We rent automation to factories, and customers keep asking for a floor-standing six-axis robot arm that arrives with its own gripper for flat steel frames. Plan on 1,500 a year. They get hard use: dusty halls up to 35 °C, a new customer every few months, and operators who have never driven a robot. The arm has to carry 80 kg at the tool flange, gripper included, and 50 kg of that must be work. Reach is 2230 mm from the base's turning axis to the wrist centre. The base must turn all the way round, and the last wrist axis 300° each way. For speed I need 150°/s at base and elbow, 120 at the shoulder, 220 on the first two wrist axes and 300 on the last.

The frames have a 2 mm steel rim with a round hole and a slot, both made to locate on 16 mm, 400 mm apart. Put them down within 1 mm every time. Some loads are racks of up to 50 kg that hang by their crossbars under the tool. If the air fails, a clamped frame stays held. If the power fails, the arm stays where it is. If someone runs a main axis past its end at a quarter of top speed, nothing should break. A fitter must be able to swap any motor at the customer's site with the arm still standing.

Our crews weld a steel riser at each site, so send its top plate with the arm. Arm, gripper and plate together must stay under 850 kg for our forklifts. Sites give 400 V three-phase and air at 6 bar, and the controller has its own cabinet, which isn't your job. Our other grippers fit ISO 9409-1 with six M8 on a 100 mm circle, so the tool flange must too.

**Design reasoning**

**What the load asks of each joint**

1. The links are 320 mm from base axis to shoulder, 870 mm to the elbow, then 225 up and 1015 forward to the wrist centre. Stretched out that gives 320 + 870 + √(1015² + 225²) = 2230 mm.
2. A clamped frame's middle lies 332 mm beyond the flange, and the flange 175 mm beyond the wrist centre. With the arm straight, that is 2.42 m from the shoulder, so 80 kg there asks 80 × 9.81 × 2.42 = 1900 N m. With the links' own weight I estimate 4070 N m, still to be tested. This joint sizes the arm.

**Lifting without a counterweight**

3. A weight 0.5 m behind the shoulder that took half of this would be 4070 / 2 / (9.81 × 0.5) = 415 kg. The whole product is estimated at 750 kg, so it would break the 850 kg limit. The motor lifts everything.
4. The shoulder motor gives 30 N m for good up to 1750 rpm, and above that for the seconds of a move. Through a ratio of 166.7, at 85%, that is 4250 N m. The base's ratio of 120 would give only 3060. At 140°/s the motor turns 3890 rpm of its 4000.
5. Its brake holds 48 × 166.7 = 8000 N m, about twice the load.
6. Base, shoulder and elbow share one motor type, and the three wrist axes another, so a fitter carries two spares.

| Axis | Load | Rated / peak, N m | °/s |
|---|---|---|---|
| J1 base | acceleration | 2100 / 5250 | 175 |
| J2 shoulder | 4070 (estimate) | 4250 / 8000 | 140 |
| J3 elbow | 1210 from the payload alone | 2500 / 5000 | 175 |
| J4, J5 wrist | 386 (estimate) | 400 / 950 | 250 |
| J6 flange | 53, all 80 kg taken 67 mm off axis | 200 / 500 | 355 |

**Turning all the way round with the cables inside**

7. A harness outside the 452 mm turret skirt would have to pay out π × 452 = 1420 mm in a full turn. It goes up the middle instead, through a fixed pipe of 54 mm bore. The J1 motor therefore stands 120 mm off the axis and drives a hollow gear round the pipe.

**Keeping the wrist light**

8. Three 9 kg wrist motors at the wrist would sit about 0.95 m further out and add 27 × 9.81 × 0.95 = 250 N m at the shoulder. The shafts they'd save weigh about 5 kg at 1.4 m, or 70 N m, so this would take the whole 180 that the shoulder has to spare. The motors therefore stand at the elbow and drive two tubes and a shaft, nested in the forearm.
9. The inner shaft fills the forearm's centre, so the gripper's hose and cable run outside, hung from a rail. Between clip and gland lie 1620 mm. A full turn of both J4 and J6 takes an estimated 1540.

**Iron below, aluminium above**

10. Turret and lower arm are ductile iron, the base is cast iron. The lower arm is a box of about 173 × 117 mm with 10 mm walls. Beside the cable window its section modulus is about 230 cm³, so J2's peak of 8000 N m gives 35 MPa.
11. Elbow housing, forearm and tilting housing are A356, because the shoulder lifts them. The wrist body is ductile iron: its 84 mm neck leaves only 8 mm round the 68 mm bearings.

**Putting frames down in the same place**

12. Each spur mesh has 0.1 mm of play. On J1 that is 0.1 × (1/48 + 1/96) / 30 × 2230 = 0.23 mm at the wrist centre. Spigots centre the main joints, and a diamond pin clocks each main reducer's carrier. The cases are clocked only by their screws, so an arm that has been taken apart must be set to its marks again.

**A grip that outlasts the air**

13. Suction cups would drop the frame when the air fails. Two toggle clamps lock past centre instead. Each closes with 120 N m at 70 mm, or 1700 N on the rim; the frame weighs 490 N.
14. Two 16 mm pins, 400 mm apart, take the loads along the frame. Four fixed hooks carry hanging racks. Off flat, open toes a rack could slide when the arm brakes, so each toe ends in a welded lip, 30 mm high, with room behind it for a round crossbar of up to 38 mm, or a square one of up to 25; a bigger square one would ride up on the hook's 16 mm bend, and the lip would hold less of it. From 0.5 m/s, a sudden stop throws a rack up by 0.5² / (2 × 9.81) = 13 mm at most, or one crossbar by twice that if the rack tips about the other. The controller must hold racks to this speed. They then bring 50 × 0.5² / 2 = 6.3 J, and the hooks' four shanks can spring back from about 8 J in S355, but from only 3.5 in S235. The hooks are 30 mm wide; at 34 they would weigh 0.4 kg more, and the lips' 0.2 kg would take the gripper past its 30. Four small parallel grippers stand at the ends of the 680 mm beams.

**When an operator overruns**

15. Shoulder and elbow have rubber buffers 1° beyond their range, with 16 mm of rubber. I estimate that each takes 140 J, about what the stretched, loaded arm brings at quarter speed. Gravity can add 4070 / 181 = 22 J for each millimetre that J2's rubber gives, so the buffers need more rubber, to be worked out and then tested.
16. A fixed block at J1 would narrow the full turn. The turret carries a stop dog and the base has tapped holes for a block, but none is fitted. J1 needs a block that the dog can push along a few degrees, so that it stops just past ±180°; the block's buffers have to be worked out.

**Making 1,500 a year**

- Castings: sand, with cores for the hollows, 1° of draft and 3 mm left for machining. This volume pays for patterns and core boxes.
- Gears: 16MnCr5, turned and hobbed soft, case-hardened, bores and seats ground. Mitre teeth are milled. Flanks go out for honing, mitres for lapping in pairs.
- Nested shafts: 42CrMo4 tube and bar, splined and ground.
- Plates and brackets: laser-cut, bent where needed. The 40 mm riser plate is flame-cut and tapped for four M20.
- Gripper frame: sawn 60 mm square tube, welded. The holes for the two locating pins are reamed after welding.
- Encoder caps: injection-moulded.
- Bought: motors with brakes and encoders, reducers with output bearings, ball bearings, seals, clamps, valves, connectors and screws.

**Assembly**

1. Bolt the base to the riser plate; fit pipe and J1 reducer.
2. Drop in the centre gear, then lower the turret over two guide studs.
3. Add J2 reducer, lower arm, J3 reducer and elbow housing, then the main motors with their pinions.
4. Build shafts and wheels into the forearm, slide it home, and add the wrist motors.
5. Add J4 reducer, wrist body, fork, J5 and J6 reducers and tool flange.
6. Set J2 to J6 in a fixture and bond in their witness marks.
7. Fit connector plate, harness, rail and gripper.

**Service**

Each motor comes off with its pinion after four flange screws and its plugs. The brake is inside the motor, so the link must be propped first. The axis is then set to its marks again. For a wrist motor, the gripper is lowered onto blocks. For shoulder or elbow, a forklift holds the forearm in a sling 0.7 m from the elbow: 2500 / 0.7 = 3600 N at the elbow's rated torque, or 4070 / 1.57 = 2600 N for the shoulder with the arm stretched, where a forklift that lifts 850 kg can take 8300.

**Check against the brief**

- 80 kg with 50 kg of work: to be tested; the estimated torques lie within the ratings, but by only 4% at J2, J4 and J5, and J3's lacks the forearm's weight. They must be worked out again from weighed parts; the gripper has nothing to spare on its 30 kg. At full reach J2 accelerates on peak torque, so such moves need pauses.
- Reach: met, 2230 mm.
- Full turn at the base: met by the joint, ±180°; the harness twists as far over about 0.5 m, and cables rated for that must be chosen. Last axis: ±360°; the hose loop's 80 mm of slack is to be tested.
- Speeds: met for frames, as in the table; missed with hanging racks, whose 0.5 m/s allows the base only 0.5 / 2.23 = 0.22 rad/s, or 13°/s, at full reach. This stays open: racks need stiffer hooks with a latch, whose weight must be saved elsewhere on the gripper, or the buyer must say whether such a speed will do. The fastest loaded sweeps ask more than J1's peak, so the controller must accelerate J1 at about three quarters.
- Hole and slot in the rim: met, two 16 mm pins 400 mm apart.
- Within 1 mm: to be tested. A mark misread by 0.1 mm at J2's 168 mm radius shifts the frame 1.4 mm, so points must be taught again after a motor swap. The hooks reach 294 mm past the beams that a frame lies on, so it needs an open stand that deep, or the hooks must be unscrewed first.
- Hanging racks: met, but only with the tool pointing down and at no more than 0.5 m/s, where the hooks' lips hold the crossbars in without air. A rack needs 40 mm free under its crossbars, so that the lips can pass, and the crossbars must lie 280 mm apart and may be at most 38 mm if round, or 25 if square; the buyer has yet to confirm these sizes.
- Air failure: met by the locked toggles, each good for 200 / 0.07 = 2900 N against 490. Power failure: met, a brake on every axis; J2's is the tightest, 8000 N m against 4070.
- Overrun at quarter speed: not shown at shoulder and elbow, whose buffers must grow first; missed at the base, where only the controller limits travel. The buffers won't take a crash at top speed.
- Motor swap on site: met, with the gripper on blocks or the forearm in a sling. Lost grease must be topped up.
- Under 850 kg: met, 750 kg estimated (arm 610, gripper 30, plate and bars 110).
- Tool flange: met, six M8 on 100 mm.
- 35 °C: met for the power cables; bundled at 40 °C, J2's carries 22 A and needs 20. Motors and reducers are to be tested.
- Dust: lip seals and O-rings close the gear rooms; to be tested.
- 400 V, 6 bar: met; the motors make at most 353 V, and clamps and grippers run on 6 bar.
- 1,500 a year: the processes chosen suit it. Honing and lapping depend on outside shops, which must first confirm 4500 mitre pairs a year.
- Hard use, new sites, first-time operators: not shown. Bearing and reducer lives have to be worked out, and set-up and driving tried with beginners.

The model that follows doesn't yet have the base's stop, nor the bigger buffers at shoulder and elbow. This holds up its release: an overrun could tear the cables in the base or damage the arm.

design.py (build123d, millimetres) builds the pieces and their assembly, and ends with product, the parts list, where each made piece names the folder of its shop programs. Its other words: bodies: what moves as one, the first standing still; joins: how the copies of a body hold; joints: a tree, each at 0 in the pose drawn; couples: gears, screws, belts and cables; cables: drawn only; order: each copy with the way it comes from, and how far; show: about six seconds of the product at work; stands: false if it is held, hung or bolted down; mounted: what a wall, door or bench holds; yearly: how many are made in a year; spec: the ratings, loads, sizes and flows of such a product; drives: what moves each axis; tools: tool points with their payload. Part 1 of 5:

FILE: design.py
"""Six-axis handling robot, 80 kg payload and 2230 reach, with a beam gripper.

Each link has its own frame: X forward, Y to the left, Z up, with the lower arm upright and the forearm level.
Round pieces are built about Z. A casting is its blank, less a list of machined seats, lands and holes.
"""
from functools import cache
from math import acos, atan2, cos, degrees, hypot, pi, radians, sin, sqrt, tan
from typing import NamedTuple

from build123d import *


# ---------------------------------------------------------------- kinds of feature

AXES = {"+X": ((1, 0, 0), (0, 1, 0)), "-X": ((-1, 0, 0), (0, 1, 0)), "+Y": ((0, 1, 0), (1, 0, 0)),
        "-Y": ((0, -1, 0), (1, 0, 0)), "+Z": ((0, 0, 1), (1, 0, 0)), "-Z": ((0, 0, -1), (1, 0, 0))}
PITCH = {4: 0.7, 5: 0.8, 6: 1, 8: 1.25, 10: 1.5, 12: 1.75, 16: 2, 20: 2.5}  # ISO 261
CLEARANCE = {4: 4.5, 5: 5.5, 6: 6.6, 8: 9, 10: 11, 12: 13.5, 16: 17.5, 20: 22}  # ISO 273
COUNTERBORE = {4: 8, 5: 9.5, 6: 11, 8: 15, 10: 18, 12: 20, 16: 26}
HEAD = {4: (7, 3), 5: (8.5, 4), 6: (10, 5), 8: (13, 6), 10: (16, 8), 12: (18, 10), 16: (24, 14), 20: (30, 17)}  # ISO 4762
BEARING = {608: (8, 22, 7), 6000: (10, 26, 8), 6004: (20, 42, 12), 6008: (40, 68, 15), 6804: (20, 32, 7), 6814: (70, 90, 10),
           6902: (15, 28, 7), 6904: (20, 37, 9), 6905: (25, 42, 9)}  # ISO 15


def facing(axis, x=0, y=0, z=0):
    """The plane through a point that looks along the named axis."""
    normal, across = AXES[axis]
    return Plane((x, y, z), across, normal)


def polar(radius, angle):
    return radius * cos(radians(angle)), radius * sin(radians(angle))


def circle_of(count, d, first=0):
    return [polar(d / 2, first + 360 * k / count) for k in range(count)]


def corners(x, y):
    return [(x, y), (-x, y), (-x, -y), (x, -y)]


class Seat(NamedTuple):
    """A round milled seat with its floor on face. core: the opening that is there already; lead: a fit's chamfer."""
    name: str
    face: Plane
    d: float
    height: float
    core: float = 0
    lead: float | None = None


class Land(NamedTuple):
    """A flat that is faced right across."""
    name: str
    face: Plane
    length: float
    width: float
    corner: float = 10


class Groove(NamedTuple):
    """A ring groove in a bore, standing on face."""
    name: str
    face: Plane
    d: float
    width: float


class Spigot(NamedTuple):
    """A round boss that stands on a faced flange."""
    name: str
    face: Plane
    d: float
    height: float
    flange: float


class BackFace(NamedTuple):
    """The far side of a flange, faced inward to diameter d; the cut lies under face."""
    name: str
    face: Plane
    d: float
    flange: float
    width: float = 8


class Holes(NamedTuple):
    """Holes that go down from face. kind: drill (through), blind, flat (counterbore), ream, tap, or tap through."""
    name: str
    face: Plane
    spots: list
    d: float
    depth: float
    kind: str = "drill"
    fine: float = 0

    @property
    def pitch(self):
        return self.fine or PITCH[self.d]

    @property
    def drill(self):
        """Diameter and full depth of the first drill."""
        if self.kind == "ream":
            return self.d - 0.2, self.depth + 2
        if self.kind.startswith("tap"):
            return round(self.d - self.pitch + 0.01, 1), self.depth + (3 * self.pitch if self.kind == "tap" else 0)
        return self.d, self.depth

    def reversed(self):
        """The same holes, drilled from their other end."""
        end = self.face.offset(-self.depth)
        return self._replace(face=Plane(end.origin, end.x_dir, -end.z_dir), spots=[(x, -y) for x, y in self.spots])


class Bolts(NamedTuple):
    """A set of cap screws. face is where the thread begins, in the link's frame, looking toward the heads."""
    name: str
    link: str
    face: Plane
    spots: list
    d: int
    length: int
    grip: float

    def level(self, height, home):
        return Plane(home.location.inverse() * self.face.offset(height).location)

    def tapped(self, home=Plane.XY, through=0):
        depth = through or round(self.length - self.grip + 2 * PITCH[self.d] + 0.5)
        return Holes(self.name, self.level(0, home), self.spots, self.d, depth, "tap through" if through else "tap")

    def clear(self, home=Plane.XY, top=None, depth=None):
        top = self.grip if top is None else top
        return Holes(self.name, self.level(top, home), self.spots, CLEARANCE[self.d], depth or top)

    def sunk(self, depth, home=Plane.XY):
        return Holes(self.name, self.level(self.grip + depth, home), self.spots, COUNTERBORE[self.d], depth, "flat")


class Dowel(NamedTuple):
    """An ISO 2338 pin or a diamond pin, half on each side of face."""
    name: str
    link: str
    face: Plane
    spot: tuple

    def hole(self, side, home=Plane.XY):
        """The reamed hole in the piece under (-1) or over (1) the face."""
        mouth = home.location.inverse() * self.face.location * Pos(*self.spot) * Rot(90 + 90 * side, 0, 0)
        return Holes(self.name, Plane(mouth), [(0, 0)], DOWEL_D, DOWEL_LENGTH / 2 + 0.5, "ream")


class Turned(NamedTuple):
    """Steps (diameter, from, to) along Z."""
    outside: list
    inside: list = []


class Gear(NamedTuple):
    """Spur teeth, 20 degrees, between two heights."""
    module: float
    teeth: int
    z0: float
    z1: float

    @property
    def radius(self):
        return self.module * self.teeth / 2

    @property
    def rim(self):
        return self.module * (self.teeth + 2), self.z0, self.z1


class Mitre(NamedTuple):
    """A straight mitre gear with its apex at the origin; front and back lie that far below it."""
    teeth: int
    front: float
    back: float


class Key(NamedTuple):
    """A round-ended parallel key on the +X side of a shaft, with its middle at z."""
    shaft: float
    width: float
    height: float
    sunk: float
    length: float
    z: float = 0

    @property
    def floor(self):
        return self.shaft / 2 - self.sunk

    @property
    def roof(self):
        return self.floor + self.height + 0.3


class Bracket(NamedTuple):
    """A sheet angle for the harness: its foot's extent along X, the wall's outline (x, height), and the eye in it."""
    foot: tuple
    wall: list
    eye: tuple
    eye_d: float


class Connector(NamedTuple):
    """A rectangular connector: length and width of its insert, flange, housing and screw pattern."""
    insert: tuple
    flange: tuple
    housing: tuple
    screws: tuple


class Motor(NamedTuple):
    """An AC servo with its flange on z = 0 and its shaft toward +Z; the plugs are on +X."""
    size: float
    length: float
    flange: float
    pilot: float
    bolt_circle: float
    bolt: int
    shaft_length: float
    key: Key
    cap: float


class Cycloid(NamedTuple):
    """A two-stage cycloidal reducer: the case is bolted on z = 0, and the carrier's face lies at z = face."""
    radius: float
    face: float
    hollow: float
    sun: Gear
    planet_teeth: int
    disc: float
    case: list

    @property
    def rear(self):
        """Where the carrier's rear plate begins, under its face."""
        return 38 + 2 * self.disc

    @property
    def disc_z(self):
        return -37 - 1.5 * self.disc, -36 - self.disc / 2

    @property
    def cranks(self):
        return circle_of(3, self.sun.module * (self.sun.teeth + self.planet_teeth), 90)

    @property
    def posts(self):
        return circle_of(3, 2 * self.radius - 76, 30)


# ---------------------------------------------------------------- axes

SHOULDER_X, SHOULDER_Z = 320, 450
LOWER_ARM, ELBOW_RISE, FOREARM, HAND = 870, 225, 1015, 175
POSE = {"J1": 50.5, "J2": -32, "J3": 31.5, "J4": -76.5, "J5": 64, "J6": 46}
RANGE = {"J1": (-180, 180), "J2": (-90, 155), "J3": (-140, 82), "J4": (-360, 360), "J5": (-125, 125), "J6": (-360, 360)}

# ---------------------------------------------------------------- fits

STOCK = 3  # left on the castings for machining
DRAFT = 1
EDGE = 0.5  # chamfer on turned edges
DRILL_POINT = 0.3  # of its diameter, at 118 degrees
SLIP, SNUG, TIGHT = -0.04, 0.01, 0.03  # on the shaft: sliding hubs, bearing seats, pressed hubs
SPIGOT, BIG_SPIGOT = -0.04, -0.06  # on a spigot that enters an H7 bore: motor and case together shift a mesh by 0.05 at most
# A bearing's ring is tight where it turns under the load; its other ring slides, so that nothing is pressed through the balls.
GRIP, EASY, BONDED = -0.01, 0.01, 0.03  # on the bore for an outer ring: pressed, sliding, set in retaining compound
END_PLAY = 0.3
KEY_FIT = -0.02  # on a keyseat: DIN 6885, tight fit P9
# Each tooth is this much thinner, so a spur mesh has 0.1 of play and binds only if its centres close by 0.14: 0.25 at the tool on J1.
# The flanks are cut to size, and after hardening they go out to be honed, the mitres to be lapped in pairs
BACKLASH = 0.05
CLOSE_BACKLASH = 0.02  # of the splines, and of the mitres, whose mesh is set
SHIM = 1  # behind each mitre gear, chosen in steps of 0.02 to set its mesh
SPLINE_LEAD, HOB_RUN_OUT = 4, 13  # a spline's nose is a cone, and a neck lies behind it
DOWEL_D, DOWEL_LENGTH = 8, 16
# A spigot or one round dowel centres a joint, and a diamond pin clocks it
ROUND_DOWELS = ("adapter dowel 1", "frame dowel 1")
BACKWARD_DOWELS = ("J4 dowel", "J6 dowel", "adapter dowel 1", "adapter dowel 2")  # pressed into the piece that is put on, which an anvil can back
DIAMOND_SHANK, DIAMOND_D, DIAMOND_LAND, DIAMOND_WIDTH = DOWEL_D + TIGHT, DOWEL_D + 2 * SLIP, 1.6, 5
CENTRE = [(0, 0)]
SHEET, BRACKET, GUARD_THICK = 3, 4, 5  # sheet is bent at a radius of one thickness
BRACKET_TOE, BRACKET_HEEL = 14, -28
BUNDLE_D, SLEEVE_D, GROMMET_WALL = 50, 44, 5  # the whole harness at J1, and what goes on to the elbow
EYE_D = SLEEVE_D + 2 * GROMMET_WALL  # the plugs' inserts pass an eye one by one; a split grommet then closes it on the harness
WITNESS_SEAT, WITNESS_D, WITNESS_THICK = 8, 7.9, 3
LUG = 1
END_WASHER = 2  # DIN 440, for M6

# ---------------------------------------------------------------- motors

MAIN_MOTOR = Motor(174, 205, 18, 114.3, 200, 12, 50, Key(32, 10, 8, 5, 28, 26), 43)
WRIST_MOTOR = Motor(130, 147, 12, 110, 145, 8, 36, Key(24, 8, 7, 4, 20, 20), 40)
PILOT_LENGTH = 7
CAP_WALL, CAP_RIM, CAP_SHOULDER, CAP_CROWN, CAP_COLLAR = 2.5, 9, 26, 0.58, 27
CAP_RIBS = [(angle, y) for angle in (90, 270) for y in (-8, 0, 8)]
TERMINAL_EAR_AT, TERMINAL_EAR = facing("+X", 80, 52, 24 - MAIN_MOTOR.length), 8
SOCKET_BACK, SOCKET_HEIGHT = 58, 20  # power socket, from the motor's rear and above its flat
ENCODER_SOCKET_IN = 15  # from the cap's rim
BRAKE_SOCKET_BACK, BRAKE_SOCKET_HEIGHT = 34, 10  # from the flange's face, and above the flat

# ---------------------------------------------------------------- base

RISER = (-345, 268, -250, 250)
RISER_THICK = 40  # only the riser's top plate is built
DRUM_R, DRUM_TOP, BASE_WALL = 197, 180, 13
FOOT, FOOT_TOP, ANCHOR = 219, 38, 188
BAR_LENGTH, BAR_IN, BAR_WAIST, BAR_OUT, BAR_THICK = 500, 162, 208, 280, 20
PAD_X, PAD_Y, PAD_TOP = 120, 203, 140
BOX_BACK, BOX_FRONT, BOX_Y, BOX_TOP, TUNNEL_TOP = -368, -258, 137, DRUM_TOP + STOCK, 134
PANEL = facing("-X", BOX_BACK, 0, 93)
PANEL_SIZE, PANEL_THICK, WINDOW = (126, 86), 4, (104, 64)  # half sizes
SIGNAL_CONNECTOR = Connector((63, 33), (93, 43), (71, 37), (83, 32))  # size 10 B
POWER_CONNECTOR = Connector((106, 33), (140, 43), (118, 37), (130, 32))  # size 24 B
PANEL_PLUGS = [((-30, 44), POWER_CONNECTOR), ((-54, -11), SIGNAL_CONNECTOR), ((54, -11), SIGNAL_CONNECTOR)]  # power, encoders, tool signals
PANEL_AIR = [(-62, -52), (30, -52)]
PANEL_EARTH = (70, 40)
BATTERY_AT = facing("+Y", -270, BOX_Y + 4, 160)
BATTERY_LEAD = (-50, 18)
PIPE_AT = facing("+Z", z=150)
CABLE_PIPE = Turned([(60 + 2 * TIGHT, 0, 18), (60, 18, 190)], [(54, 0, 190)])
MARK_ANGLE, MARK_SIZE, MARK_TICK = -108, (52, 44, 1), 14
J1_CLAMP = Bracket((-42, 42), [(-42, 0), (42, 0), (42, 88, 30), (-42, 88, 30)], (0, 46), BUNDLE_D + 2 * GROMMET_WALL)
BASE_CLAMP_AT = Plane((-128, 0, 120), (0, -1, 0), (0, 0, -1))
J1_DRAIN_ANGLE, J1_DRAIN_R, J1_DRAIN_Z = 106, 150, 157

# ---------------------------------------------------------------- J1 and turret

J1_PINION_TEETH = Gear(2, 24, 100, 120)
CENTRE_SUN, CENTRE_WHEEL = Gear(2, 48, 12, 26), Gear(2, 96, 43, 59)
J1_REDUCER = Cycloid(152, 86, 66, CENTRE_SUN, 36, 14, [(344 + BIG_SPIGOT, -12, 0), (396, 0, 22), (386, 22, 76)])
J1_AT = facing("+Z", z=DRUM_TOP)
J1_FACE = J1_AT.offset(J1_REDUCER.face)
CENTRE_AT = facing("+Z", z=239)
CENTRE_GEAR = Turned([(70 + SNUG, 0, 10), (76, 10, 12), CENTRE_SUN.rim, (88, 26, 43), (80 + 2 * TIGHT, 43, 59), (76, 59, 67),
                      (70 + SNUG, 67, 77)], [(62, 0, 77)])
CENTRE_RING = Turned([CENTRE_WHEEL.rim], [(80, 43, 59)])  # a piece of its own, so that the hob can run out of the small row
CENTRE_KEY = Key(80, 6, 6, 3.5, 14, 51)  # sized to the wall: it only backs up the press fit
J1_PINION = Turned([(48, 8, 66), (38, 66, 100), J1_PINION_TEETH.rim], [(32, 8, 50), (9, 50, 120)])
J1_MOTOR_ANGLE = -77
J1_MOTOR_XY = polar(J1_PINION_TEETH.radius + CENTRE_WHEEL.radius, J1_MOTOR_ANGLE)
SKIRT_R, SKIRT_Z, SKIRT_TOP, DECK_Z, PEDESTAL_TOP = 226, 260, 278, 318, 400
SKIRT_PADS, SKIRT_PAD_TOP, SKIRT_RIBS = (60, 207, 318), 293, (180, 234, 258)
COLLAR_R, COLLAR_TOP = (102, 117), 366
PIPE_SEAL_Z = 321
POST_Y = 6  # the face that carries the harness guard
GUARD_Y, GUARD_X, GUARD_Z, GUARD_TAB_TOP = -24, (-118, -74, 140), (416, 632), (516, 590)
GUARD_CLAMP_AT = facing("+Y", 0, GUARD_Y + GUARD_THICK, 490)  # J1 twists the harness between this clamp and the base's
J1_SCREW_ANGLES = (-15, 24, 37, 50, 63, 112, 125, 138, 151, 192, 205, 218)  # none in the neck's rear flange
POINTER_AT, POINTER_D, POINTER_LENGTH, POINTER_SUNK = facing("-Z", *polar(198, MARK_ANGLE), SKIRT_Z), 4, 24, 10
TURRET_CLAMP_AT = Plane(Pos(40, 160, DECK_Z + 4) * Rot(0, 0, 90))
TURRET_CLAMP = Bracket((-22, 56), [(8, 0), (56, 0), (56, 28, 6), (8, 28, 6)], (42, 19), 7)
STOP_AT, STOP_THICK, STOP_EAR = facing("-Z", 211, 0, SKIRT_Z + 2), 20, 30
# The dog meets an optional block on the base's rib, which narrows J1's range; none is fitted. It bears J1's peak torque, and bends in a crash.
STOP_DOG = [(44, 0), (44, STOP_EAR, 2), (22, STOP_EAR, 1), (22, 44, 20), (10, 102, 6)]  # half its width round the axis, and its drop
STOP_SEAT_AT = facing("+Z", -232, 0, 154)
J2_LUG_ANGLE, J2_LUG_R, J2_LUG_HALF, J2_BUFFER_Y = -15, 181, 22, 70

# ---------------------------------------------------------------- J2, lower arm and J3

INPUT_TEETH = Gear(1, 21, 120, 135)
INPUT_GEAR = Turned([(48, 8, 62), (18, 62, 120), INPUT_TEETH.rim], [(32, 8, 50), (9, 50, 135)])
RING_PINS, RING_PIN_D, ECCENTRIC = 40, 8, 1.5
J2_REDUCER = Cycloid(122, 74, 52, INPUT_TEETH, 87, 22, [(284 + BIG_SPIGOT, -28, 0), (325, 0, 25), (284, 25, 64)])
J3_REDUCER = Cycloid(110, 74, 50, INPUT_TEETH, 69, 18, [(248 + BIG_SPIGOT, -20, 0), (286, 0, 40), (250, 40, 64)])
MOTOR_TO_CASE = 62
INLET_DROP = 102  # J2 and J3 are greased under their motors, clear of the plugs
J2_CASE_Y, J3_CASE_Y = 55, 114
J2_AT, J3_AT = facing("+Y", SHOULDER_X, J2_CASE_Y, SHOULDER_Z), facing("+Y", y=J3_CASE_Y)
J2_FACE = facing("+Y", y=J2_CASE_Y + J2_REDUCER.face)
J3_FACE = facing("+Y", 0, J3_CASE_Y + J3_REDUCER.face, LOWER_ARM)
RING_R, SHOULDER_HUB_Y, ELBOW_HUB_R, ELBOW_HUB_Y = 168, (95, 208), 138, (155, 250)
ARM_WALL, ARM_CORNER = 10, 16
ARM_BOSS_WALL, BUFFER_WALL = 13, 16  # what the core leaves for the threads in the bosses
ARM_ROWS = [(40, -152, 152, 99, 196), (130, -122, 126, 98, 203), (220, -94, 102, 98, 210), (310, -84, 92, 101, 217),
            (400, -83, 90, 107, 224), (490, -84, 90, 114, 229), (580, -87, 91, 123, 233), (670, -94, 97, 137, 238),
            (760, -112, 113, 154, 244), (850, -128, 128, 162, 244)]  # height, rear, front, inner and outer side
ARM_WINDOWS, ARM_WINDOW = (330, 610), (60, 150)  # where the harness goes in and out
ARM_CLAMP_AT = facing("+Y", -20, 217, 185)
ARM_CLAMP = Bracket((-38, 38), [(-38, 0), (38, 0), (38, 81, 28), (-38, 81, 28)], (0, 43), EYE_D)
WINDOW_CLAMP_AT, WINDOW_EYE = facing("+X", 104, 190, 630), (80, 0)
WINDOW_CLAMP = [(-22, -18, 6), (60, -38, 20), (118, -38, 28), (118, 38, 28), (60, 38, 20), (-22, 18, 6)]
ARM_BOSSES_AT, ARM_BOSSES = facing("-Y", -36, 104, 466), [(-17, 54), (17, 26), (17, -26), (-17, -54)]
J3_BUFFER_Z, J3_BUFFER_Y, J3_BUFFER_X = 682, 118, (-28, 60)
BUFFER_POCKET = [(115, 658, 6), (115, 695, 6), (160, 695), (160, 601)]  # section (y, z)
J3_LUG_Y, J3_LUG_REACH = (74, 132), 206
BUFFER, BUFFER_PLATE = (44, 24, 20), 4  # rubber of 90 Shore A on a steel plate; the height is that of both
OVERRUN = 1  # degrees from the end of a range to its buffer
DOG, DOG_SWEEP = [(54, 172, 2), (96, 172), (100, 160), (140, 160), (112, 195, 10), (54, 195, 2)], 18  # section (y, radius), and degrees
DOME = [(0, 82), (30, 82, 12), (74, 54, 12), (108, 0, 12), (127, 0)]  # inside of the spun elbow cover
DOME_THICK, SHOULDER_COVER_D = 1.5, 296

# ---------------------------------------------------------------- elbow housing and forearm

PLATE_R, PLATE_Y, PLATE_PARTING = 156, (58, 146), 100
RIM_POCKETS, RIM_POCKET_Y = [168.75 + 45 * k for k in range(3)], 78  # open to the rim, at every second screw of the J3 case
GEARBOX_X, GEARBOX_SIDE, MOTOR_BOSS = (140, 250), -100, 146
PINION_TEETH = {"J4": Gear(1.5, 36, 67, 85), "J5": Gear(1.5, 42, 44, 62), "J6": Gear(1.5, 34, 24, 42)}
WHEEL_TEETH = {"J4": Gear(1.5, 76, 68, 84), "J5": Gear(1.5, 70, 45, 61), "J6": Gear(1.5, 54, 29, 41)}
J4_IDLER_TEETH = Gear(1.5, 40, 68, 86)
MOTOR_ANGLE = {"J4": 29, "J5": 105, "J6": 248}  # round the forearm's axis, from the left side upward
MOTOR_SPOT = {j: polar(PINION_TEETH[j].radius + WHEEL_TEETH[j].radius + (2 * J4_IDLER_TEETH.radius if j == "J4" else 0), a)
              for j, a in MOTOR_ANGLE.items()}
J4_IDLER_SPOT = polar(WHEEL_TEETH["J4"].radius + J4_IDLER_TEETH.radius, MOTOR_ANGLE["J4"])
J4_IDLER = Turned([J4_IDLER_TEETH.rim], [(26 + GRIP, 68, 84), (22, 84, 86)])
J4_IDLER_PIN = Turned([(8 + SLIP, 56, 68.5), (10 - EASY, 68.5, 84), (14, 84, 89), (20 + TIGHT, 89, 110)])  # its nose stands in the web
SHAFTS_AT = facing("+X", GEARBOX_X[0], 0, ELBOW_RISE)  # pinions, wheels and shafts are measured from here
J4_IDLER_AT = Plane(SHAFTS_AT.location * Pos(*J4_IDLER_SPOT, J4_IDLER_TEETH.z0))
GEAR_ROOM_FLOOR = 26.5
IDLER_WEB = 60  # a solid web under the idler ties the gearbox's roof to its side
PINIONS = {"J4": Turned([(40, 8, 67), PINION_TEETH["J4"].rim], [(24, 8, 36), (9, 36, 71), (16, 71, 85)]),
           "J5": Turned([(40, 8, 44), PINION_TEETH["J5"].rim], [(24, 8, 36), (9, 36, 51), (16, 51, 62)]),
           "J6": Turned([(40, 8, 24), PINION_TEETH["J6"].rim], [(24, 8, 36), (9, 36, 42)])}
WHEELS = {"J4": Turned([WHEEL_TEETH["J4"].rim, (60, 84, 109), (48, 109, 112)], [(42 + EASY, 68, 77), (40, 77, 112)]),
          "J5": Turned([WHEEL_TEETH["J5"].rim, (36, 61, 66), (31, 66, 68)], [(28 + EASY, 45, 52), (25, 52, 68)]),
          "J6": Turned([WHEEL_TEETH["J6"].rim, (22, 41, 45)], [(15, 29, 45)])}
SPLINES = {"J4": Gear(1, 37, 630, 664), "J5": Gear(0.8, 28, 757, 789), "J6": Gear(0.8, 16, 835, 861)}  # involute
SPLINE_BORE = {"J4": 35.3, "J5": 21.1, "J6": 11.5}
NOSES = {j: [(s.module * (s.teeth - 2.6), s.z0 - HOB_RUN_OUT, s.z0), s.rim] for j, s in SPLINES.items()}
SHAFTS = {"J4": Turned([(40 + TIGHT, 79, 112), (40 + SNUG, 112, 139), (39.9, 139, 580), (40 + SLIP, 580, 617), *NOSES["J4"]], [(32, 79, 83), (30, 83, 664)]),
          "J5": Turned([(25 + TIGHT, 52.5, 68), (25 + SNUG, 68, 85), (24.9, 85, 744), *NOSES["J5"]], [(21, 52.5, 55.5), (17.4, 55.5, 789)]),
          "J6": Turned([(8 + SNUG / 2, 16, 23), (11, 23, 29), (15 + TIGHT, 29, 45), (15 + SNUG, 45, 57), (14.9, 57, 822), *NOSES["J6"]])}
TAIL_Z = SHAFTS["J6"].outside[0][1]  # the tail bearing stops the three nested shafts from walking backward
TAIL_BOSS_R, WRIST_PILOT_DEPTH = 19, 10
# The wheels are pressed on; their keys only back that up, and are sized to the walls of tubes and hubs.
WHEEL_KEYS = {"J4": Key(40, 6, 6, 3.5, 18, 98), "J5": Key(25, 4, 4, 2.5, 10, 62.5), "J6": Key(15, 4, 4, 2.5, 10, 36)}
FOREARM_SEAL, FOREARM_SEAL_Z = (40, 62, 7), (26, 479)  # the floors of their seats; the forearm between them stays dry
FOREARM_AT = facing("+X", GEARBOX_X[1], 0, ELBOW_RISE)
FOREARM_LENGTH, FOREARM_FLANGE_R, FOREARM_SPIGOT, FLARE_R = 535, 92, 128, 91
FOREARM_PILOT = 20  # the spigot has guided the forearm for 10 when the tail bearing enters its seat
RAIL_AT = facing("+Z", 178, 41, 380)
RAIL_D, RAIL_WALL, RAIL_RISE, RAIL_REACH, RAIL_BEND, RAIL_FOOT = 22, 3, 102, 585, 44, (44, 84, 8)
ELBOW_BRACKET_AT = Plane((182, 201, 284), (0, 0, 1), (0, 1, 0))
ELBOW_BRACKET = Bracket((-88, 36), [(-88, 0), (36, 0), (36, 20), (22, 60, 8), (-22, 78, 8), (-66, 118, 8), (-88, 118, 8)], (-50, 48), EYE_D)
OUTLET_AT = facing("-Y", 180, GEARBOX_SIDE, 40)
OUTLET_OUTLINE = [(-22, 22, 6), (-22, -96, 6), (30, -150, 6), (90, -150, 6), (90, -90, 6), (30, 22, 6)]
OUTLET_SOCKETS, OUTLET_AIR = [(62, -128), (56, -92)], (5, -88)
CLIP_AT, CLIP_D, CLIP_REACH, CLIP_THICK = [facing("-Y", 148, GEARBOX_SIDE, z) for z in (68, -12)], 21, 24, 2
CLIP_HEIGHT = CLIP_D / 2 + CLIP_THICK + 1
HANGER_X = 665

# ---------------------------------------------------------------- wrist

WRIST_RATIO = 41
J4_AT = FOREARM_AT.offset(FOREARM_LENGTH)
J4_OUTPUT = 38
WRIST_BACK = GEARBOX_X[1] + FOREARM_LENGTH + J4_OUTPUT - FOREARM
NECK_R, HEAD_R, HEAD_Y, NECK_SHOULDER = 42, 54, (-48, 50), -82
NECK_GAP = (NECK_SHOULDER - 2 * BEARING[6008][2] - WRIST_BACK - 4) / 2  # between the bearings of the overhung drive mitres, and behind them
NECK_FRONT = NECK_SHOULDER - BEARING[6008][2]  # the back faces of these two bearings
NECK_REAR = NECK_FRONT - NECK_GAP - BEARING[6008][2]
FORK_RIGHT, FORK_LEFT, FORK_FRONT, GEAR_FLOOR = (-98, -80), (52, 100), (112, 138), 75
J5_AT, J6_AT = facing("-Y", y=FORK_RIGHT[0]), facing("+X", FORK_FRONT[1])
J5_RING_R, J6_CASE_R, NOSE_HALF = 88, 78, 28
NOSE_TIP = 61  # as cast, the nose clears the neck at both ends of J5's range
MITRE_MODULE, MITRE_ADDENDUM, MITRE_DEDENDUM = 3, 0.8, 1.1  # stub teeth with round roots, milled
BIG_MITRE, SMALL_MITRE = Mitre(19, 22.5, 32), Mitre(12, 13, 21.5)
J5_DRIVE_MITRE = Turned([(40 + SNUG, NECK_REAR - 2, NECK_SHOULDER + SHIM), (48, NECK_SHOULDER + SHIM, -32)],
                        [(28, NECK_REAR - 2, -118), (SPLINE_BORE["J5"], -118, -88), (28, -88, -36.5), (32 + BONDED, -36.5, -22.5)])
J5_INPUT_MITRE = Turned([(17 + SNUG, -84, -43), (24, -43, -32)])
J6_DRIVE_MITRE = Turned([(20 + SNUG, -40, -21.5)], [(SPLINE_BORE["J6"], -40, -13)])
SPUR_END, SPUR_SEAT = -91, -75.5  # a spur gear slides onto its key, and an end screw clamps it to the shoulder
CROSS_SHAFT = Turned([(16 + SLIP / 2, SPUR_END + END_PLAY, SPUR_SEAT), (20 + SNUG, SPUR_SEAT, -33), (25, -33, -21.5)])
J6_INPUT_MITRE = Turned([(14 + SNUG, -60, -33), (20, -33, -21.5)])
J5_INPUT_KEY, CROSS_KEY, J6_INPUT_KEY = Key(17, 5, 5, 3, 20, -68), Key(16, 5, 5, 3, 12, -83), Key(14, 5, 5, 3, 20, -47)  # DIN 6885
# An anvil passes through the J6 output and backs the input hub while its mitre is pressed in; a DIN 906 M24 x 1.5 plug then shuts the hole
ANVIL_WAY, CENTRE_PLUG_LENGTH = Holes("way for the anvil", facing("+Z", z=28), CENTRE, 24, 13, "tap through", 1.5), 12
SIDE_SHAFT_X = 86
SPUR_TEETH, IDLER_TEETH = Gear(1.5, 46, SPUR_END, SPUR_END + 12), Gear(1.5, 26, 0, 12)
WRIST_SPUR = Turned([SPUR_TEETH.rim, (34, SPUR_TEETH.z1, SPUR_SEAT - 1), (25, SPUR_SEAT - 1, SPUR_SEAT)], [(CROSS_KEY.shaft, SPUR_END, SPUR_SEAT)])
IDLER = Turned([IDLER_TEETH.rim], [(26 + GRIP, 0, 10), (22, 10, 12)])
IDLER_ANGLE = degrees(acos(SIDE_SHAFT_X / 2 / (SPUR_TEETH.radius + IDLER_TEETH.radius)))
IDLER_X, IDLER_Z = polar(SPUR_TEETH.radius + IDLER_TEETH.radius, IDLER_ANGLE)
IDLER_AT = facing("+Y", IDLER_X, GEAR_FLOOR, IDLER_Z)
GEAR_ROOM, IDLER_SHANK = FORK_LEFT[1] - GEAR_FLOOR, 15
IDLER_PIN = Turned([(12 + TIGHT, -IDLER_SHANK, 0), (15, 0, 6), (10 - EASY, 6, GEAR_ROOM - 0.5)])  # the gear cover keeps it in
IDLER_GROOVE = (9.6, 14, 15.1)  # DIN 471
TRUNNION_AT = facing("+Y", y=HEAD_Y[1])
SUPPORT_SEAL, SUPPORT_SEAL_Y = (70, 85, 7), (55, 62)  # closes the grease bath between fork and trunnion
SUPPORT_Z, TRUNNION_TOP, SEAL_LEAD = 13, -SPUR_SEAT - HEAD_Y[1], (1.2, 3)  # a cone leads the seal's lip onto its land
TRUNNION = Turned([(45 + SPIGOT, -16, 0), (69.9, 0, SUPPORT_Z), (70 + SNUG, SUPPORT_Z, SUPPORT_Z + 10), (75, SUPPORT_Z + 10, TRUNNION_TOP)],
                  [(37 + EASY, -16, -7), (33, -7, TRUNNION_TOP - 9), (37 + EASY, TRUNNION_TOP - 9, TRUNNION_TOP)])
NECK_SPACER = Turned([(67.8, 0, NECK_GAP)], [(61, 0, NECK_GAP)])
HUB_SPACER = Turned([(48, 0, NECK_GAP)], [(40.2, 0, NECK_GAP)])
SHAFT_SPACER = Turned([(25, 0, 17.5)], [(20.2, 0, 17.5)])
J5_COVER_AT = J5_AT.offset(16)
J5_COVER = [(J5_RING_R - EDGE, 0), (J5_RING_R, EDGE), (J5_RING_R, 12), (J5_RING_R - 2, 14), (70, 14), (64, 18)]
J5_COVER_ROOM = (124, 12)
GEAR_COVER_THICK = 6
FLANGE_THICK = 12
TOOL_AT = facing("+X")
TOOL_FLANGE = Turned([(125, -FLANGE_THICK, 0)], [(63, -FLANGE_THICK, 0)])  # ISO 9409-1-100-6-M8

# ---------------------------------------------------------------- gripper (Z along the tool's axis, X along the beams)

ADAPTER_D, ADAPTER_BORE, ADAPTER_Z, GRIPPER_PLATE = 132, 65, 18, 12
INSULATOR = Turned([(63 + SLIP, -5, 0), (148, 0, 18), (ADAPTER_BORE - 0.3, 18, 23)], [(40, -5, 23)])
TOOL_BUSH_HOLE, TOOL_BUSH_COLLAR, TOOL_WASHER = 11, 2, 1.6  # bushes keep the tool's screws off the adapter plate
TOOL_BUSH = Turned([(TOOL_BUSH_HOLE - 0.4, 0.2 - GRIPPER_PLATE, 0), (17, 0, TOOL_BUSH_COLLAR)], [(8.2, 0.2 - GRIPPER_PLATE, TOOL_BUSH_COLLAR)])
STEM_D, STEM_WALL, STEM_PILOT = 70, 5, 5  # leaves 6.5 to the bushes' collars for a fillet of 4.5
BEAM, BEAM_WALL, BEAM_CORNER, BEAM_LENGTH, BEAM_Z, BEAM_Y = 60, 2.5, 5, 680, 232, (-207, 73)
CROSS_BEAM_X = 200
FRAME_MID = sum(BEAM_Y) / 2
STEM_LENGTH = BEAM_Z - ADAPTER_Z - 3 * GRIPPER_PLATE
STEM = Turned([(ADAPTER_BORE - 0.3, -STEM_PILOT, 0), (STEM_D, 0, STEM_LENGTH), (ADAPTER_BORE - 0.3, STEM_LENGTH, STEM_LENGTH + STEM_PILOT)],
              [(STEM_D - 2 * STEM_WALL, -STEM_PILOT, STEM_LENGTH + STEM_PILOT)])  # a pilot at each end centres the plates
HOOK_X, HOOK_WIDTH, HOOK_THICK, HOOK_LENGTH, HOOK_TOE, HOOK_BEND, HOOK_LIP = 125, 30, 8, 350, 56, 16, 30
TAB_THICK, TAB_LENGTH, TAB_WIDTH, BEAM_CAP = 6, 107, 44, 3
SHELF_X, SHELF_WIDTH = 285, 90
CHEEK = [(-45, 0), (45, 0), (45, 78, 10), (10, 78, 10), (-45, 20, 6)]
CLAMP_Y, CLAMP_HEIGHT, CLAMP_HALF, CLAMP_SQUARE = FRAME_MID, 42, 45, 14
CLAMP_SWING = 98  # from open, as drawn, until the toggle locks with the spindles on the work's rim
CLAMP_ARM_THICK, WORK_RIM = 12, 2
CLAMP_CAP, CAP_GAP = (12, 38), 0.5  # the cap stands off the arm, so its screws squeeze the square
# Each spindle is set to a feeler with the toggle locked, so that the rim presses its rubber foot and the arm back by SQUEEZE
SPINDLE_D, SPINDLE_LENGTH, SPINDLE_FOOT, SPINDLE_NUT, SPINDLE_REACH, SQUEEZE = 8, 40, (16, 4), 6.8, 70, 1
RIM_LEVEL = CLAMP_HEIGHT + TAB_THICK + BEAM + WORK_RIM
CLAMP_TIP = (RIM_LEVEL + 11, RIM_LEVEL + 28)  # the two edges of the closed arm
CLAMP_SHUT = Rot(0, 0, -CLAMP_SWING)
SPINDLE_AT = Plane(CLAMP_SHUT * facing("+Y", -SPINDLE_REACH, 0, CLAMP_ARM_THICK / 2).location)
CLAMP_NOSE = [(*tuple((CLAMP_SHUT * Pos(-x, CLAMP_TIP[edge])).position)[:2], r) for x, edge, r in ((22, 1, 34), (108, 1, 4), (108, 0, 4), (34, 0, 20))]
CLAMP_HEEL, CLAMP_NOTCH = CAP_GAP - CLAMP_SQUARE / 2, CLAMP_SQUARE / 2 + 0.1
CLAMP_JAW = [(CLAMP_SQUARE / 2, CLAMP_NOTCH, 1), (CLAMP_HEEL, CLAMP_NOTCH, 1), (CLAMP_HEEL, CLAMP_CAP[1] / 2), (14, CLAMP_CAP[1] / 2, 10)]
CLAMP_ARM = [*[(x, -y, *r) for x, y, *r in CLAMP_JAW], (70, -38, 50), *CLAMP_NOSE, (64, -12, 34), *CLAMP_JAW[::-1]]
# A pin in each outer cross beam enters a hole or a slot in the rim, and takes the loads along the frame
LOCATOR_GRIP = BEAM + SHIM  # a shim under the circlip is chosen to suit the painted tube
LOCATOR, LOCATOR_NOSE = Turned([(10 + SLIP / 2, -LOCATOR_GRIP - 3, 0), (16, 0, 18)]), (6, 12)
LOCATOR_GROOVE = (9.6, -LOCATOR_GRIP - 1.3, -LOCATOR_GRIP - 0.2)  # DIN 471
WORK_Z = BEAM_Z + BEAM + 40  # the middle of a work piece in the clamps
SENSOR_SPOT, SENSOR_D, SENSOR_TAIL, SENSOR_NUT = (-43, -88), 12, 20, 6  # in each shelf
FINGER_X = BEAM_LENGTH / 2 + BEAM_CAP + TAB_LENGTH - 18
VALVE_BOX, VALVE_BOX_AT = (220, 150, 72), facing("-Z", -95, -166, BEAM_Z)
CHECK_VALVE_AT, PRESSURE_SWITCH_AT = facing("+Z", 58, -2, 25), facing("+Z", -58, -38, 25)  # on the valve block

# ---------------------------------------------------------------- where the motors sit, in their links

MOTOR_AT = {"J1": facing("-Z", *J1_MOTOR_XY, PEDESTAL_TOP),
            "J2": Plane(J2_AT.offset(-MOTOR_TO_CASE).location * Rot(0, 0, 180)),
            "J3": Plane(J3_AT.offset(-MOTOR_TO_CASE).location * Rot(0, 0, 180)),
            **{j: Plane(SHAFTS_AT.location * Pos(*spot) * Rot(0, 0, 0 if j == "J4" else 180)) for j, spot in MOTOR_SPOT.items()}}
MAIN_AXES, WRIST_AXES = ("J1", "J2", "J3"), ("J4", "J5", "J6")
MOTORS = {j: MAIN_MOTOR if j in MAIN_AXES else WRIST_MOTOR for j in MOTOR_AT}
MOTOR_LINK = {j: "turret" if j in ("J1", "J2") else "elbow" for j in MOTOR_AT}
REDUCERS = {"J1": J1_REDUCER, "J2": J2_REDUCER, "J3": J3_REDUCER}


def cap_spots(motor):
    return circle_of(4, motor.size - 22, 45)


def back_of(face):
    """The same plane, looking the other way."""
    return Plane(face.origin, face.x_dir, -face.z_dir)


def shifted(face, x, y):
    return Plane(face.location * Pos(x, y))


# ---------------------------------------------------------------- screws, dowels and grease plugs

FINGER_AT = [Plane((s * FINGER_X, y - TAB_THICK / 2, BEAM_Z + BEAM / 2), (0, 0, 1), (0, -1, 0)) for y in BEAM_Y for s in (-1, 1)]
HOOK_AT = [Plane((s * HOOK_X, y + BEAM / 2, BEAM_Z + 4), (0, 0, 1), (0, 1, 0)) for y in BEAM_Y for s in (-1, 1)]
CLAMP_AT = [Plane((s * SHELF_X, CLAMP_Y, BEAM_Z - TAB_THICK), (s, 0, 0), (0, 0, -1)) for s in (-1, 1)]
CLAMP_ARM_AT = [(f"clamp {k}", facing("+Z", z=z)) for k in (1, 2) for z in (CLAMP_HALF, -CLAMP_HALF - CLAMP_ARM_THICK)]
CHEEK_AT = [Plane((s * SHELF_X, y, BEAM_Z - TAB_THICK), (-s, 0, 0), (0, -s, 0)).offset(-TAB_THICK / 2) for y in BEAM_Y for s in (-1, 1)]
# The gripper's hose and cable hang from the rail in two clips set back to back
HANGER_AT = Plane((HANGER_X, RAIL_AT.origin.Y - CLIP_HEIGHT, RAIL_AT.origin.Z + RAIL_FOOT[2] + RAIL_RISE - CLIP_REACH), (0, 0, 1), (0, -1, 0))
PINION_SCREW = {"J1": (90, 70), "J2": (100, 85), "J3": (100, 85), "J4": (50, 35), "J5": (30, 15), "J6": (20, 6)}  # length, grip
PINION_END = {j: max(PINION_TEETH[j].z1, WRIST_MOTOR.shaft_length + PINION_SCREW[j][1] + 8) for j in WRIST_AXES}

# Class 12.9, all set with a medium thread locker.
BOLTS = {b.name: b for b in [
    Bolts("anchor", "base", Plane.XY, corners(ANCHOR, ANCHOR), 20, 90, FOOT_TOP + BAR_THICK),
    Bolts("shipping", "base", facing("+Z", z=FOOT_TOP + BAR_THICK), corners(222, 254) + corners(184, 254), 20, 40, 0),  # parked in the bars; they hold nothing
    Bolts("panel", "base", PANEL, corners(116, 76) + corners(116, 26) + [(0, 76), (0, -76)], 6, 16, PANEL_THICK),
    *[Bolts(f"panel socket {k}", "base", shifted(PANEL.offset(PANEL_THICK), *at), corners(size.screws[0] / 2, size.screws[1] / 2), 4, 8, 4)
      for k, (at, size) in enumerate(PANEL_PLUGS, 1)],
    Bolts("base clamp", "base", BASE_CLAMP_AT, [(-14, 0), (14, 0)], 5, 12, BRACKET),
    Bolts("earth", "base", PANEL.offset(-LUG), [PANEL_EARTH], 6, 12, PANEL_THICK + LUG),
    Bolts("base earth", "base", shifted(BATTERY_AT, -60, 40), CENTRE, 6, 12, LUG),
    Bolts("battery case", "base", BATTERY_AT, [(-70, -8), (-70, 14)], 5, 12, 3),
    Bolts("battery lid", "base", BATTERY_AT.offset(58), [(-28, -20), (28, -20)], 4, 20, 10),
    Bolts("J1 case", "base", J1_AT, circle_of(16, 366, 4.5), 12, 45, 22),
    Bolts("J1 carrier", "turret", J1_FACE, [polar(138, a) for a in J1_SCREW_ANGLES], 16, 70, 48),
    Bolts("stop dog", "turret", STOP_AT, [(0, -33), (0, 33)], 12, 50, STOP_EAR),
    Bolts("guard", "turret", facing("-Y", -104, POST_Y, 456), [(0, -26), (0, 26)], 8, 20, GUARD_THICK),
    Bolts("guard clamp", "turret", GUARD_CLAMP_AT, [(-14, 0), (14, 0)], 5, 12, BRACKET),
    Bolts("turret clamp", "turret", TURRET_CLAMP_AT, [(-12, 0), (12, 0)], 6, 12, BRACKET),
    Bolts("J2 case", "turret", J2_AT, circle_of(16, 304, 11.25), 12, 45, 25),
    Bolts("J2 carrier", "lower arm", J2_FACE, circle_of(18, 224, 10), 12, 50, 30),
    Bolts("shoulder cover", "lower arm", facing("+Y", y=SHOULDER_HUB_Y[1]), circle_of(6, 280), 5, 12, SHEET),
    Bolts("arm clamp", "lower arm", ARM_CLAMP_AT, [(-12, 0), (12, 0)], 6, 12, BRACKET),
    Bolts("window clamp", "lower arm", WINDOW_CLAMP_AT, [(-12, 0), (12, 0)], 6, 12, BRACKET),
    Bolts("J3 carrier", "lower arm", J3_FACE, circle_of(18, 204, 10), 10, 45, 27),
    Bolts("elbow cover", "lower arm", facing("+Y", 0, ELBOW_HUB_Y[1], LOWER_ARM), circle_of(4, 241, 45), 5, 12, DOME_THICK),
    Bolts("J3 case", "elbow", back_of(J3_AT), circle_of(16, 266, 11.25)[1:-1], 10, 50, 32),
    Bolts("forearm", "elbow", FOREARM_AT, circle_of(10, 158, MOTOR_ANGLE["J4"])[1:], 10, 30, 14),
    Bolts("rail", "elbow", RAIL_AT, [(0, -29), (0, 29)], 8, 20, RAIL_FOOT[2]),
    Bolts("elbow bracket", "elbow", ELBOW_BRACKET_AT, [(-25, 0), (25, 0)], 6, 12, BRACKET),
    Bolts("outlet plate", "elbow", OUTLET_AT, [(-8, 8), (16, 8)], 6, 16, GUARD_THICK),
    *[Bolts(f"clip {k}", "elbow", at, CENTRE, 6, 12, CLIP_THICK) for k, at in enumerate(CLIP_AT, 1)],
    Bolts("J4 case", "elbow", J4_AT, circle_of(16, 165, 11.25), 6, 30, 15),
    Bolts("J4 output", "wrist", facing("+X", WRIST_BACK), [polar(66, a + k * 15) for a in range(0, 360, 90) for k in (-1, 0, 1)], 8, 30, 18),
    Bolts("J5 carrier", "wrist", facing("-Y", y=HEAD_Y[0]), circle_of(8, 86, 22.5), 8, 80, 66),
    Bolts("trunnion", "wrist", TRUNNION_AT, circle_of(6, 57, 30), 5, 30, TRUNNION_TOP - 5.5),
    *[Bolts(name + " gear", name + " shaft", facing("-Z", z=SPUR_END + END_PLAY), CENTRE, 6, 12, END_WASHER + END_PLAY) for name in ("cross", "side")],
    Bolts("J5 case", "tilt", J5_AT, circle_of(12, 158, 15), 6, 35, 23),
    Bolts("gear cover", "tilt", facing("+Y", y=FORK_LEFT[1]),
          [(-57, 0), (-22, 53), (-22, -53), (50, 58), (66, -63), (112, 58), (112, -58)], 5, 16, GEAR_COVER_THICK),
    Bolts("J6 case", "tilt", J6_AT, [polar(70.5, a + k * 20) for a in (90, 270) for k in (-3, -1, 1, 3)], 6, 25, 15),
    Bolts("tool flange", "flange", TOOL_AT.offset(-FLANGE_THICK), circle_of(12, 78, 15)[1:], 6, 16, 5.5),
    Bolts("tool", "gripper", Plane.XY, circle_of(6, 100, 30), 8, 45, ADAPTER_Z + GRIPPER_PLATE + TOOL_BUSH_COLLAR + TOOL_WASHER),
    Bolts("frame", "gripper", facing("+Z", z=BEAM_Z - GRIPPER_PLATE), corners(64, 14), 10, 25, GRIPPER_PLATE),
    Bolts("valve box", "gripper", VALVE_BOX_AT, [(x, VALVE_BOX_AT.origin.Y - BEAM_Y[0] + y) for x, y in corners(80, 14)], 4, 8, 3),
    Bolts("valve lid", "gripper", VALVE_BOX_AT.offset(VALVE_BOX[2]), corners(101, 66), 4, 20, 10),
    Bolts("valves", "gripper", VALVE_BOX_AT.offset(10), [(-62, -20), (62, -20)], 4, 20, 15),
    *[Bolts(f"hook {k}", "gripper", back_of(at), [(12, 0), (42, 0)], 6, 10, BEAM_WALL) for k, at in enumerate(HOOK_AT, 1)],
    *[Bolts(f"finger {k}", "gripper", back_of(at), [(-10, 0), (10, 0)], 5, 16, TAB_THICK) for k, at in enumerate(FINGER_AT, 1)],
    *[Bolts(f"clamp {k}", "gripper", at, corners(34, 28), 6, 16, 8) for k, at in enumerate(CLAMP_AT, 1)],
    *[Bolts(f"clamp arm {k}{side}", f"clamp {k}", facing(side + "Z").offset(CLAMP_HALF + CLAMP_ARM_THICK), CENTRE, 6, 12, END_WASHER)
      for k in (1, 2) for side in "+-"],
    *[Bolts(f"clamp cap {n}", link, Plane(at.location * facing("-X", CLAMP_HEEL, 0, CLAMP_ARM_THICK / 2).location), [(-13, 0), (13, 0)], 6, 25,
            CLAMP_CAP[0] + CAP_GAP) for n, (link, at) in enumerate(CLAMP_ARM_AT, 1)],
    Bolts("hanger", "elbow", HANGER_AT.offset(-CLIP_THICK), CENTRE, 6, 12, 2 * CLIP_THICK),
    *[Bolts(f"{j} motor", MOTOR_LINK[j], back_of(MOTOR_AT[j]), circle_of(4, m.bolt_circle, 45), m.bolt,
            35 if j in MAIN_AXES else 25, m.flange) for j, m in MOTORS.items()],
    *[Bolts(f"{j} cap", MOTOR_LINK[j], back_of(MOTOR_AT[j]).offset(m.length), cap_spots(m), 4, 12, CAP_WALL) for j, m in MOTORS.items()],
    *[Bolts(f"{j} terminal", MOTOR_LINK[j], Plane(MOTOR_AT[j].location * TERMINAL_EAR_AT.location), CENTRE, 5, 16, TERMINAL_EAR) for j in MAIN_AXES],
    *[Bolts(f"{j} pinion", f"{j} rotor", facing("+Z", z=m.shaft_length), CENTRE, 8, *PINION_SCREW[j]) for j, m in MOTORS.items()],
]}
J2_LUG_AT = Pos(SHOULDER_X, 0, SHOULDER_Z) * Rot(0, J2_LUG_ANGLE, 0)
BUFFER_AT = [*[("turret", Plane(J2_LUG_AT * Plane((s * J2_LUG_HALF, J2_BUFFER_Y, J2_LUG_R), (0, 1, 0), (s, 0, 0)).location)) for s in (-1, 1)],
             *[("lower arm", Plane((x, J3_BUFFER_Y, J3_BUFFER_Z), (0, 0, 1), (s, 0, 0))) for s, x in zip((-1, 1), J3_BUFFER_X)]]
BOLTS |= {f"buffer {k}": Bolts(f"buffer {k}", link, at, [(-11, 0), (11, 0)], 5, 12, BUFFER_PLATE) for k, (link, at) in enumerate(BUFFER_AT, 1)}
DOWELS = {d.name: d for d in [
    Dowel("J1 dowel", "turret", J1_FACE, polar(138, 94)), Dowel("J2 dowel", "lower arm", J2_FACE, polar(112, 0)),
    Dowel("J3 dowel", "lower arm", J3_FACE, polar(102, 0)), Dowel("forearm dowel", "elbow", FOREARM_AT, polar(79, 191)),
    Dowel("J4 dowel", "wrist", facing("+X", WRIST_BACK), polar(66, 45)), Dowel("tool dowel", "gripper", Plane.XY, polar(50, 0)),
    Dowel("J6 dowel", "flange", BOLTS["tool flange"].face, polar(39, 15)),
    *[Dowel(f"adapter dowel {k}", "gripper", facing("+Z", z=ADAPTER_Z), polar(52, a)) for k, a in ((1, 120), (2, 300))],
    *[Dowel(f"frame dowel {k}", "gripper", BOLTS["frame"].face, (x, 0)) for k, x in ((1, -50), (2, 50))]]}
J1_DRAIN_AT = Plane(Rot(0, 0, J1_DRAIN_ANGLE) * facing("+X", DRUM_R, 0, J1_DRAIN_Z).location)
GREASE = {name: (link, Holes("grease port, " + name, at, CENTRE, 10, depth, "tap through", 1)) for name, link, at, depth in [
    ("J1", "turret", facing("+Z", *polar(84, 215), DECK_Z), 16),
    ("J1 vent", "turret", facing("-Y", J1_MOTOR_XY[0], J1_MOTOR_XY[1] - 71.7, 320), 26),
    ("J2", "turret", facing("-Y", SHOULDER_X, J2_CASE_Y - MOTOR_TO_CASE, SHOULDER_Z - INLET_DROP), 23),
    ("J2 vent", "lower arm", facing("+Y", 50, 161), 20), ("J2 drain", "lower arm", facing("+Y", -50, 161), 20),
    ("J3", "elbow", facing("-Y", 0, J3_CASE_Y - MOTOR_TO_CASE, -INLET_DROP), 18),
    ("J3 vent", "lower arm", facing("+Y", 45, 217, LOWER_ARM), 18), ("J3 drain", "lower arm", facing("+Y", -45, 217, LOWER_ARM), 18),
    ("gearbox", "elbow", facing("-Y", 169, GEARBOX_SIDE, 122), 50),
    ("J4", "elbow", facing("-Y", 746, -FLARE_R, ELBOW_RISE), 26),
    ("wrist", "tilt", J5_COVER_AT.offset(J5_COVER[-1][1]), 6),
    ("wrist vent", "tilt", facing("+Y", 110, FORK_LEFT[1] + GEAR_COVER_THICK), GEAR_COVER_THICK),
    ("J1 drain", "base", J1_DRAIN_AT, DRUM_R - J1_DRAIN_R),
    ("gearbox vent", "elbow", facing("-Y", 168, MOTOR_SPOT["J5"][0] - MOTOR_BOSS / 2, 326), 26),
    ("J4 vent", "elbow", facing("+Y", 746, FLARE_R, ELBOW_RISE), 26),
    ("J6", "tilt", facing("+Z", SIDE_SHAFT_X + 5, 26, NOSE_HALF), 12),  # in over the last mitres, through the reducer, and out at its rim
    ("J6 vent", "tilt", facing("+Y", FORK_FRONT[1] + 7, J6_CASE_R), 28)]}  # DIN 906 M10 x 1
PORT_THREAD, LONGEST_PORT = 12, 26  # a longer port is tapped only at its mouth
# Witness marks, a pair across each of J2 to J6: link, the copy that carries it, and its face. Their lines meet at the axis's zero.
# They are bonded in, like the J1 plate, while the arm stands in the mastering fixture
WITNESS = [(link, host, Plane(axis * Rot(0, angle, 0) * Pos(x, y, radius) * Rot(0, 0, 90 * bool(y)))) for link, host, axis, angle, x, y, radius in [
    ("turret", "Turret-1", Pos(SHOULDER_X, 0, SHOULDER_Z), 135, 0, 46, RING_R), ("lower arm", "Lower arm-1", Pos(), 135, 0, 106, RING_R),
    ("lower arm", "Lower arm-1", Pos(0, 0, LOWER_ARM), 90, 0, 164, ELBOW_HUB_R), ("elbow", "Elbow housing-1", Pos(), 90, 0, 136, PLATE_R - 0.8),
    ("elbow", "Forearm-1", Pos(0, 0, ELBOW_RISE), 0, 777, 0, FLARE_R), ("wrist", "Wrist body-1", Pos(), 0, WRIST_BACK + 8, 0, 78),
    ("wrist", "Wrist body-1", Pos(), -30, 0, 43, HEAD_R), ("tilt", "Tilting housing-1", Pos(), -30, 0, 60, 66),
    ("tilt", "Tilting housing-1", Pos(), 0, 130, 0, 80), ("flange", "Tool flange-1", Pos(), 0, -FLANGE_THICK / 2, 0, 62.5)]]
# O-rings in the reducers' joint faces: link, the face looking out of the reducer, and the ring's bore.
# The gear cover and the trunnion are bedded in flange sealant, which isn't drawn
FACE_SEALS = {"J1 carrier": ("turret", J1_FACE, 250), "J2 carrier": ("lower arm", J2_FACE, 204), "J3 carrier": ("lower arm", J3_FACE, 178),
              "J4 output": ("wrist", BOLTS["J4 output"].face, 90), "J5 carrier": ("wrist", back_of(BOLTS["J5 carrier"].face), 100),
              "J5 cover": ("tilt", J5_COVER_AT, 134)}


def grease_ports(*names, home=Plane.XY):
    cuts = []
    for name in names:
        port = GREASE[name][1]._replace(face=Plane(home.location.inverse() * GREASE[name][1].face.location))
        cuts += [port] if port.depth <= LONGEST_PORT else [port._replace(d=port.drill[0], kind="blind"), port._replace(depth=PORT_THREAD, kind="tap")]
    return cuts


def witness_seats(copy, home=Plane.XY):
    return [Holes("witness mark", Plane(home.location.inverse() * face.offset(1).location), CENTRE, WITNESS_SEAT, WITNESS_THICK + 1, "blind")
            for _, host, face in WITNESS if host == copy]


def motor_seat(axis, wall, through=0):
    """Pilot bore and tapped holes for a motor."""
    pilot = MOTORS[axis].pilot
    return [Seat(axis + " motor pilot", back_of(MOTOR_AT[axis]).offset(-wall), pilot, wall, pilot - 8, 1), BOLTS[axis + " motor"].tapped(through=through)]


# ---------------------------------------------------------------- what is machined on the castings

BASE_CUTS = [
    Land("sole", facing("-Z", -75), 610, 460),
    Seat("J1 case face", J1_AT, 404, STOCK, 330),
    Seat("J1 spigot bore", J1_AT.offset(-13), 344, 13, 334, 1),
    Seat("pipe boss", PIPE_AT.offset(17), 100, STOCK + 1, 50), Seat("cable pipe seat", PIPE_AT, 60, 17, 50, 1),
    Seat("room for the bush", PIPE_AT.offset(-9), 57, 9, 50),
    *[Seat("foot", facing("+Z", x, y, FOOT_TOP), 66, STOCK) for x, y in BOLTS["anchor"].spots],
    BOLTS["anchor"].clear(top=FOOT_TOP), BOLTS["J1 case"].tapped(),
    Land("connector face", PANEL, 290, 210), BOLTS["panel"].tapped(),
    Land("battery pad", shifted(BATTERY_AT, -58, 19), 76, 90), BOLTS["battery case"].tapped(), BOLTS["base earth"].tapped(),
    Holes("lead", BATTERY_AT, [BATTERY_LEAD], 8, 22),
    *[Holes("lifting holes", facing(side + "Y", 0, s * PAD_Y, 118), [(-102, 0), (102, 0)], 12, 20, "tap") for side, s in (("-", -1), ("+", 1))],
    Holes("option holes", facing("-Y", -335, -BOX_Y - 6, 98), [(0, 31), (0, -31)], 12, 22, "tap through"),
    Holes("stop block", STOP_SEAT_AT, corners(13, 18), 12, 18, "tap"),
    BOLTS["base clamp"].tapped(), *grease_ports("J1 drain"),
    Holes("grease way", facing("+Z", z=167), [polar(J1_DRAIN_R + 2, J1_DRAIN_ANGLE)], 8, 167 - J1_DRAIN_Z, "blind"),
]
TURRET_CUTS = [
    Seat("J1 carrier seat", back_of(J1_FACE), 2 * J1_REDUCER.radius, 6, 200, 1),
    Seat("centre gear bearing", back_of(CENTRE_AT.offset(77 + END_PLAY)), 90 + EASY, 13 + END_PLAY, 66, 1),
    Seat("pipe seal", facing("-Z", z=PIPE_SEAL_Z + 8), 85, 13, 66, 0.5),
    Land("stop dog's seat", STOP_AT, 30, 104), BOLTS["stop dog"].tapped(), DOWELS["J1 dowel"].hole(1),
    BOLTS["J1 carrier"].sunk(76), BOLTS["J1 carrier"].clear().reversed(),
    Land("J1 motor face", back_of(MOTOR_AT["J1"]), 190, 190), *motor_seat("J1", 12, 22),
    Land("clamp pad", TURRET_CLAMP_AT, 56, 38), BOLTS["turret clamp"].tapped(),
    Seat("J2 case face", J2_AT, 2 * RING_R + 2, STOCK + 1, 274),
    Seat("J2 spigot bore", J2_AT.offset(-29), 284, 29, 232, 1), BOLTS["J2 case"].tapped(),
    Seat("J2 motor face", back_of(MOTOR_AT["J2"]), 238, STOCK + 3, 104), *motor_seat("J2", 23),
    Land("guard face", shifted(BOLTS["guard"].face, -6, 0), 66, 86), BOLTS["guard"].tapped(),
    Holes("post holes", facing("-X", -147, 20, 420), [(0, -28), (0, 28)], 8, 18, "tap"),
    BOLTS["buffer 1"].tapped(), BOLTS["buffer 2"].tapped(),
    Holes("pointer", POINTER_AT, CENTRE, POINTER_D, POINTER_SUNK, "ream"), *witness_seats("Turret-1"),
    *grease_ports("J1", "J1 vent", "J2"), Holes("pad holes", facing("+Z", z=SKIRT_PAD_TOP), [polar(203, a + k) for a in SKIRT_PADS for k in (-4, 4)], 8, 33, "tap through"),
]
ARM_PORTS = ("J2 vent", "J2 drain", "J3 vent", "J3 drain")
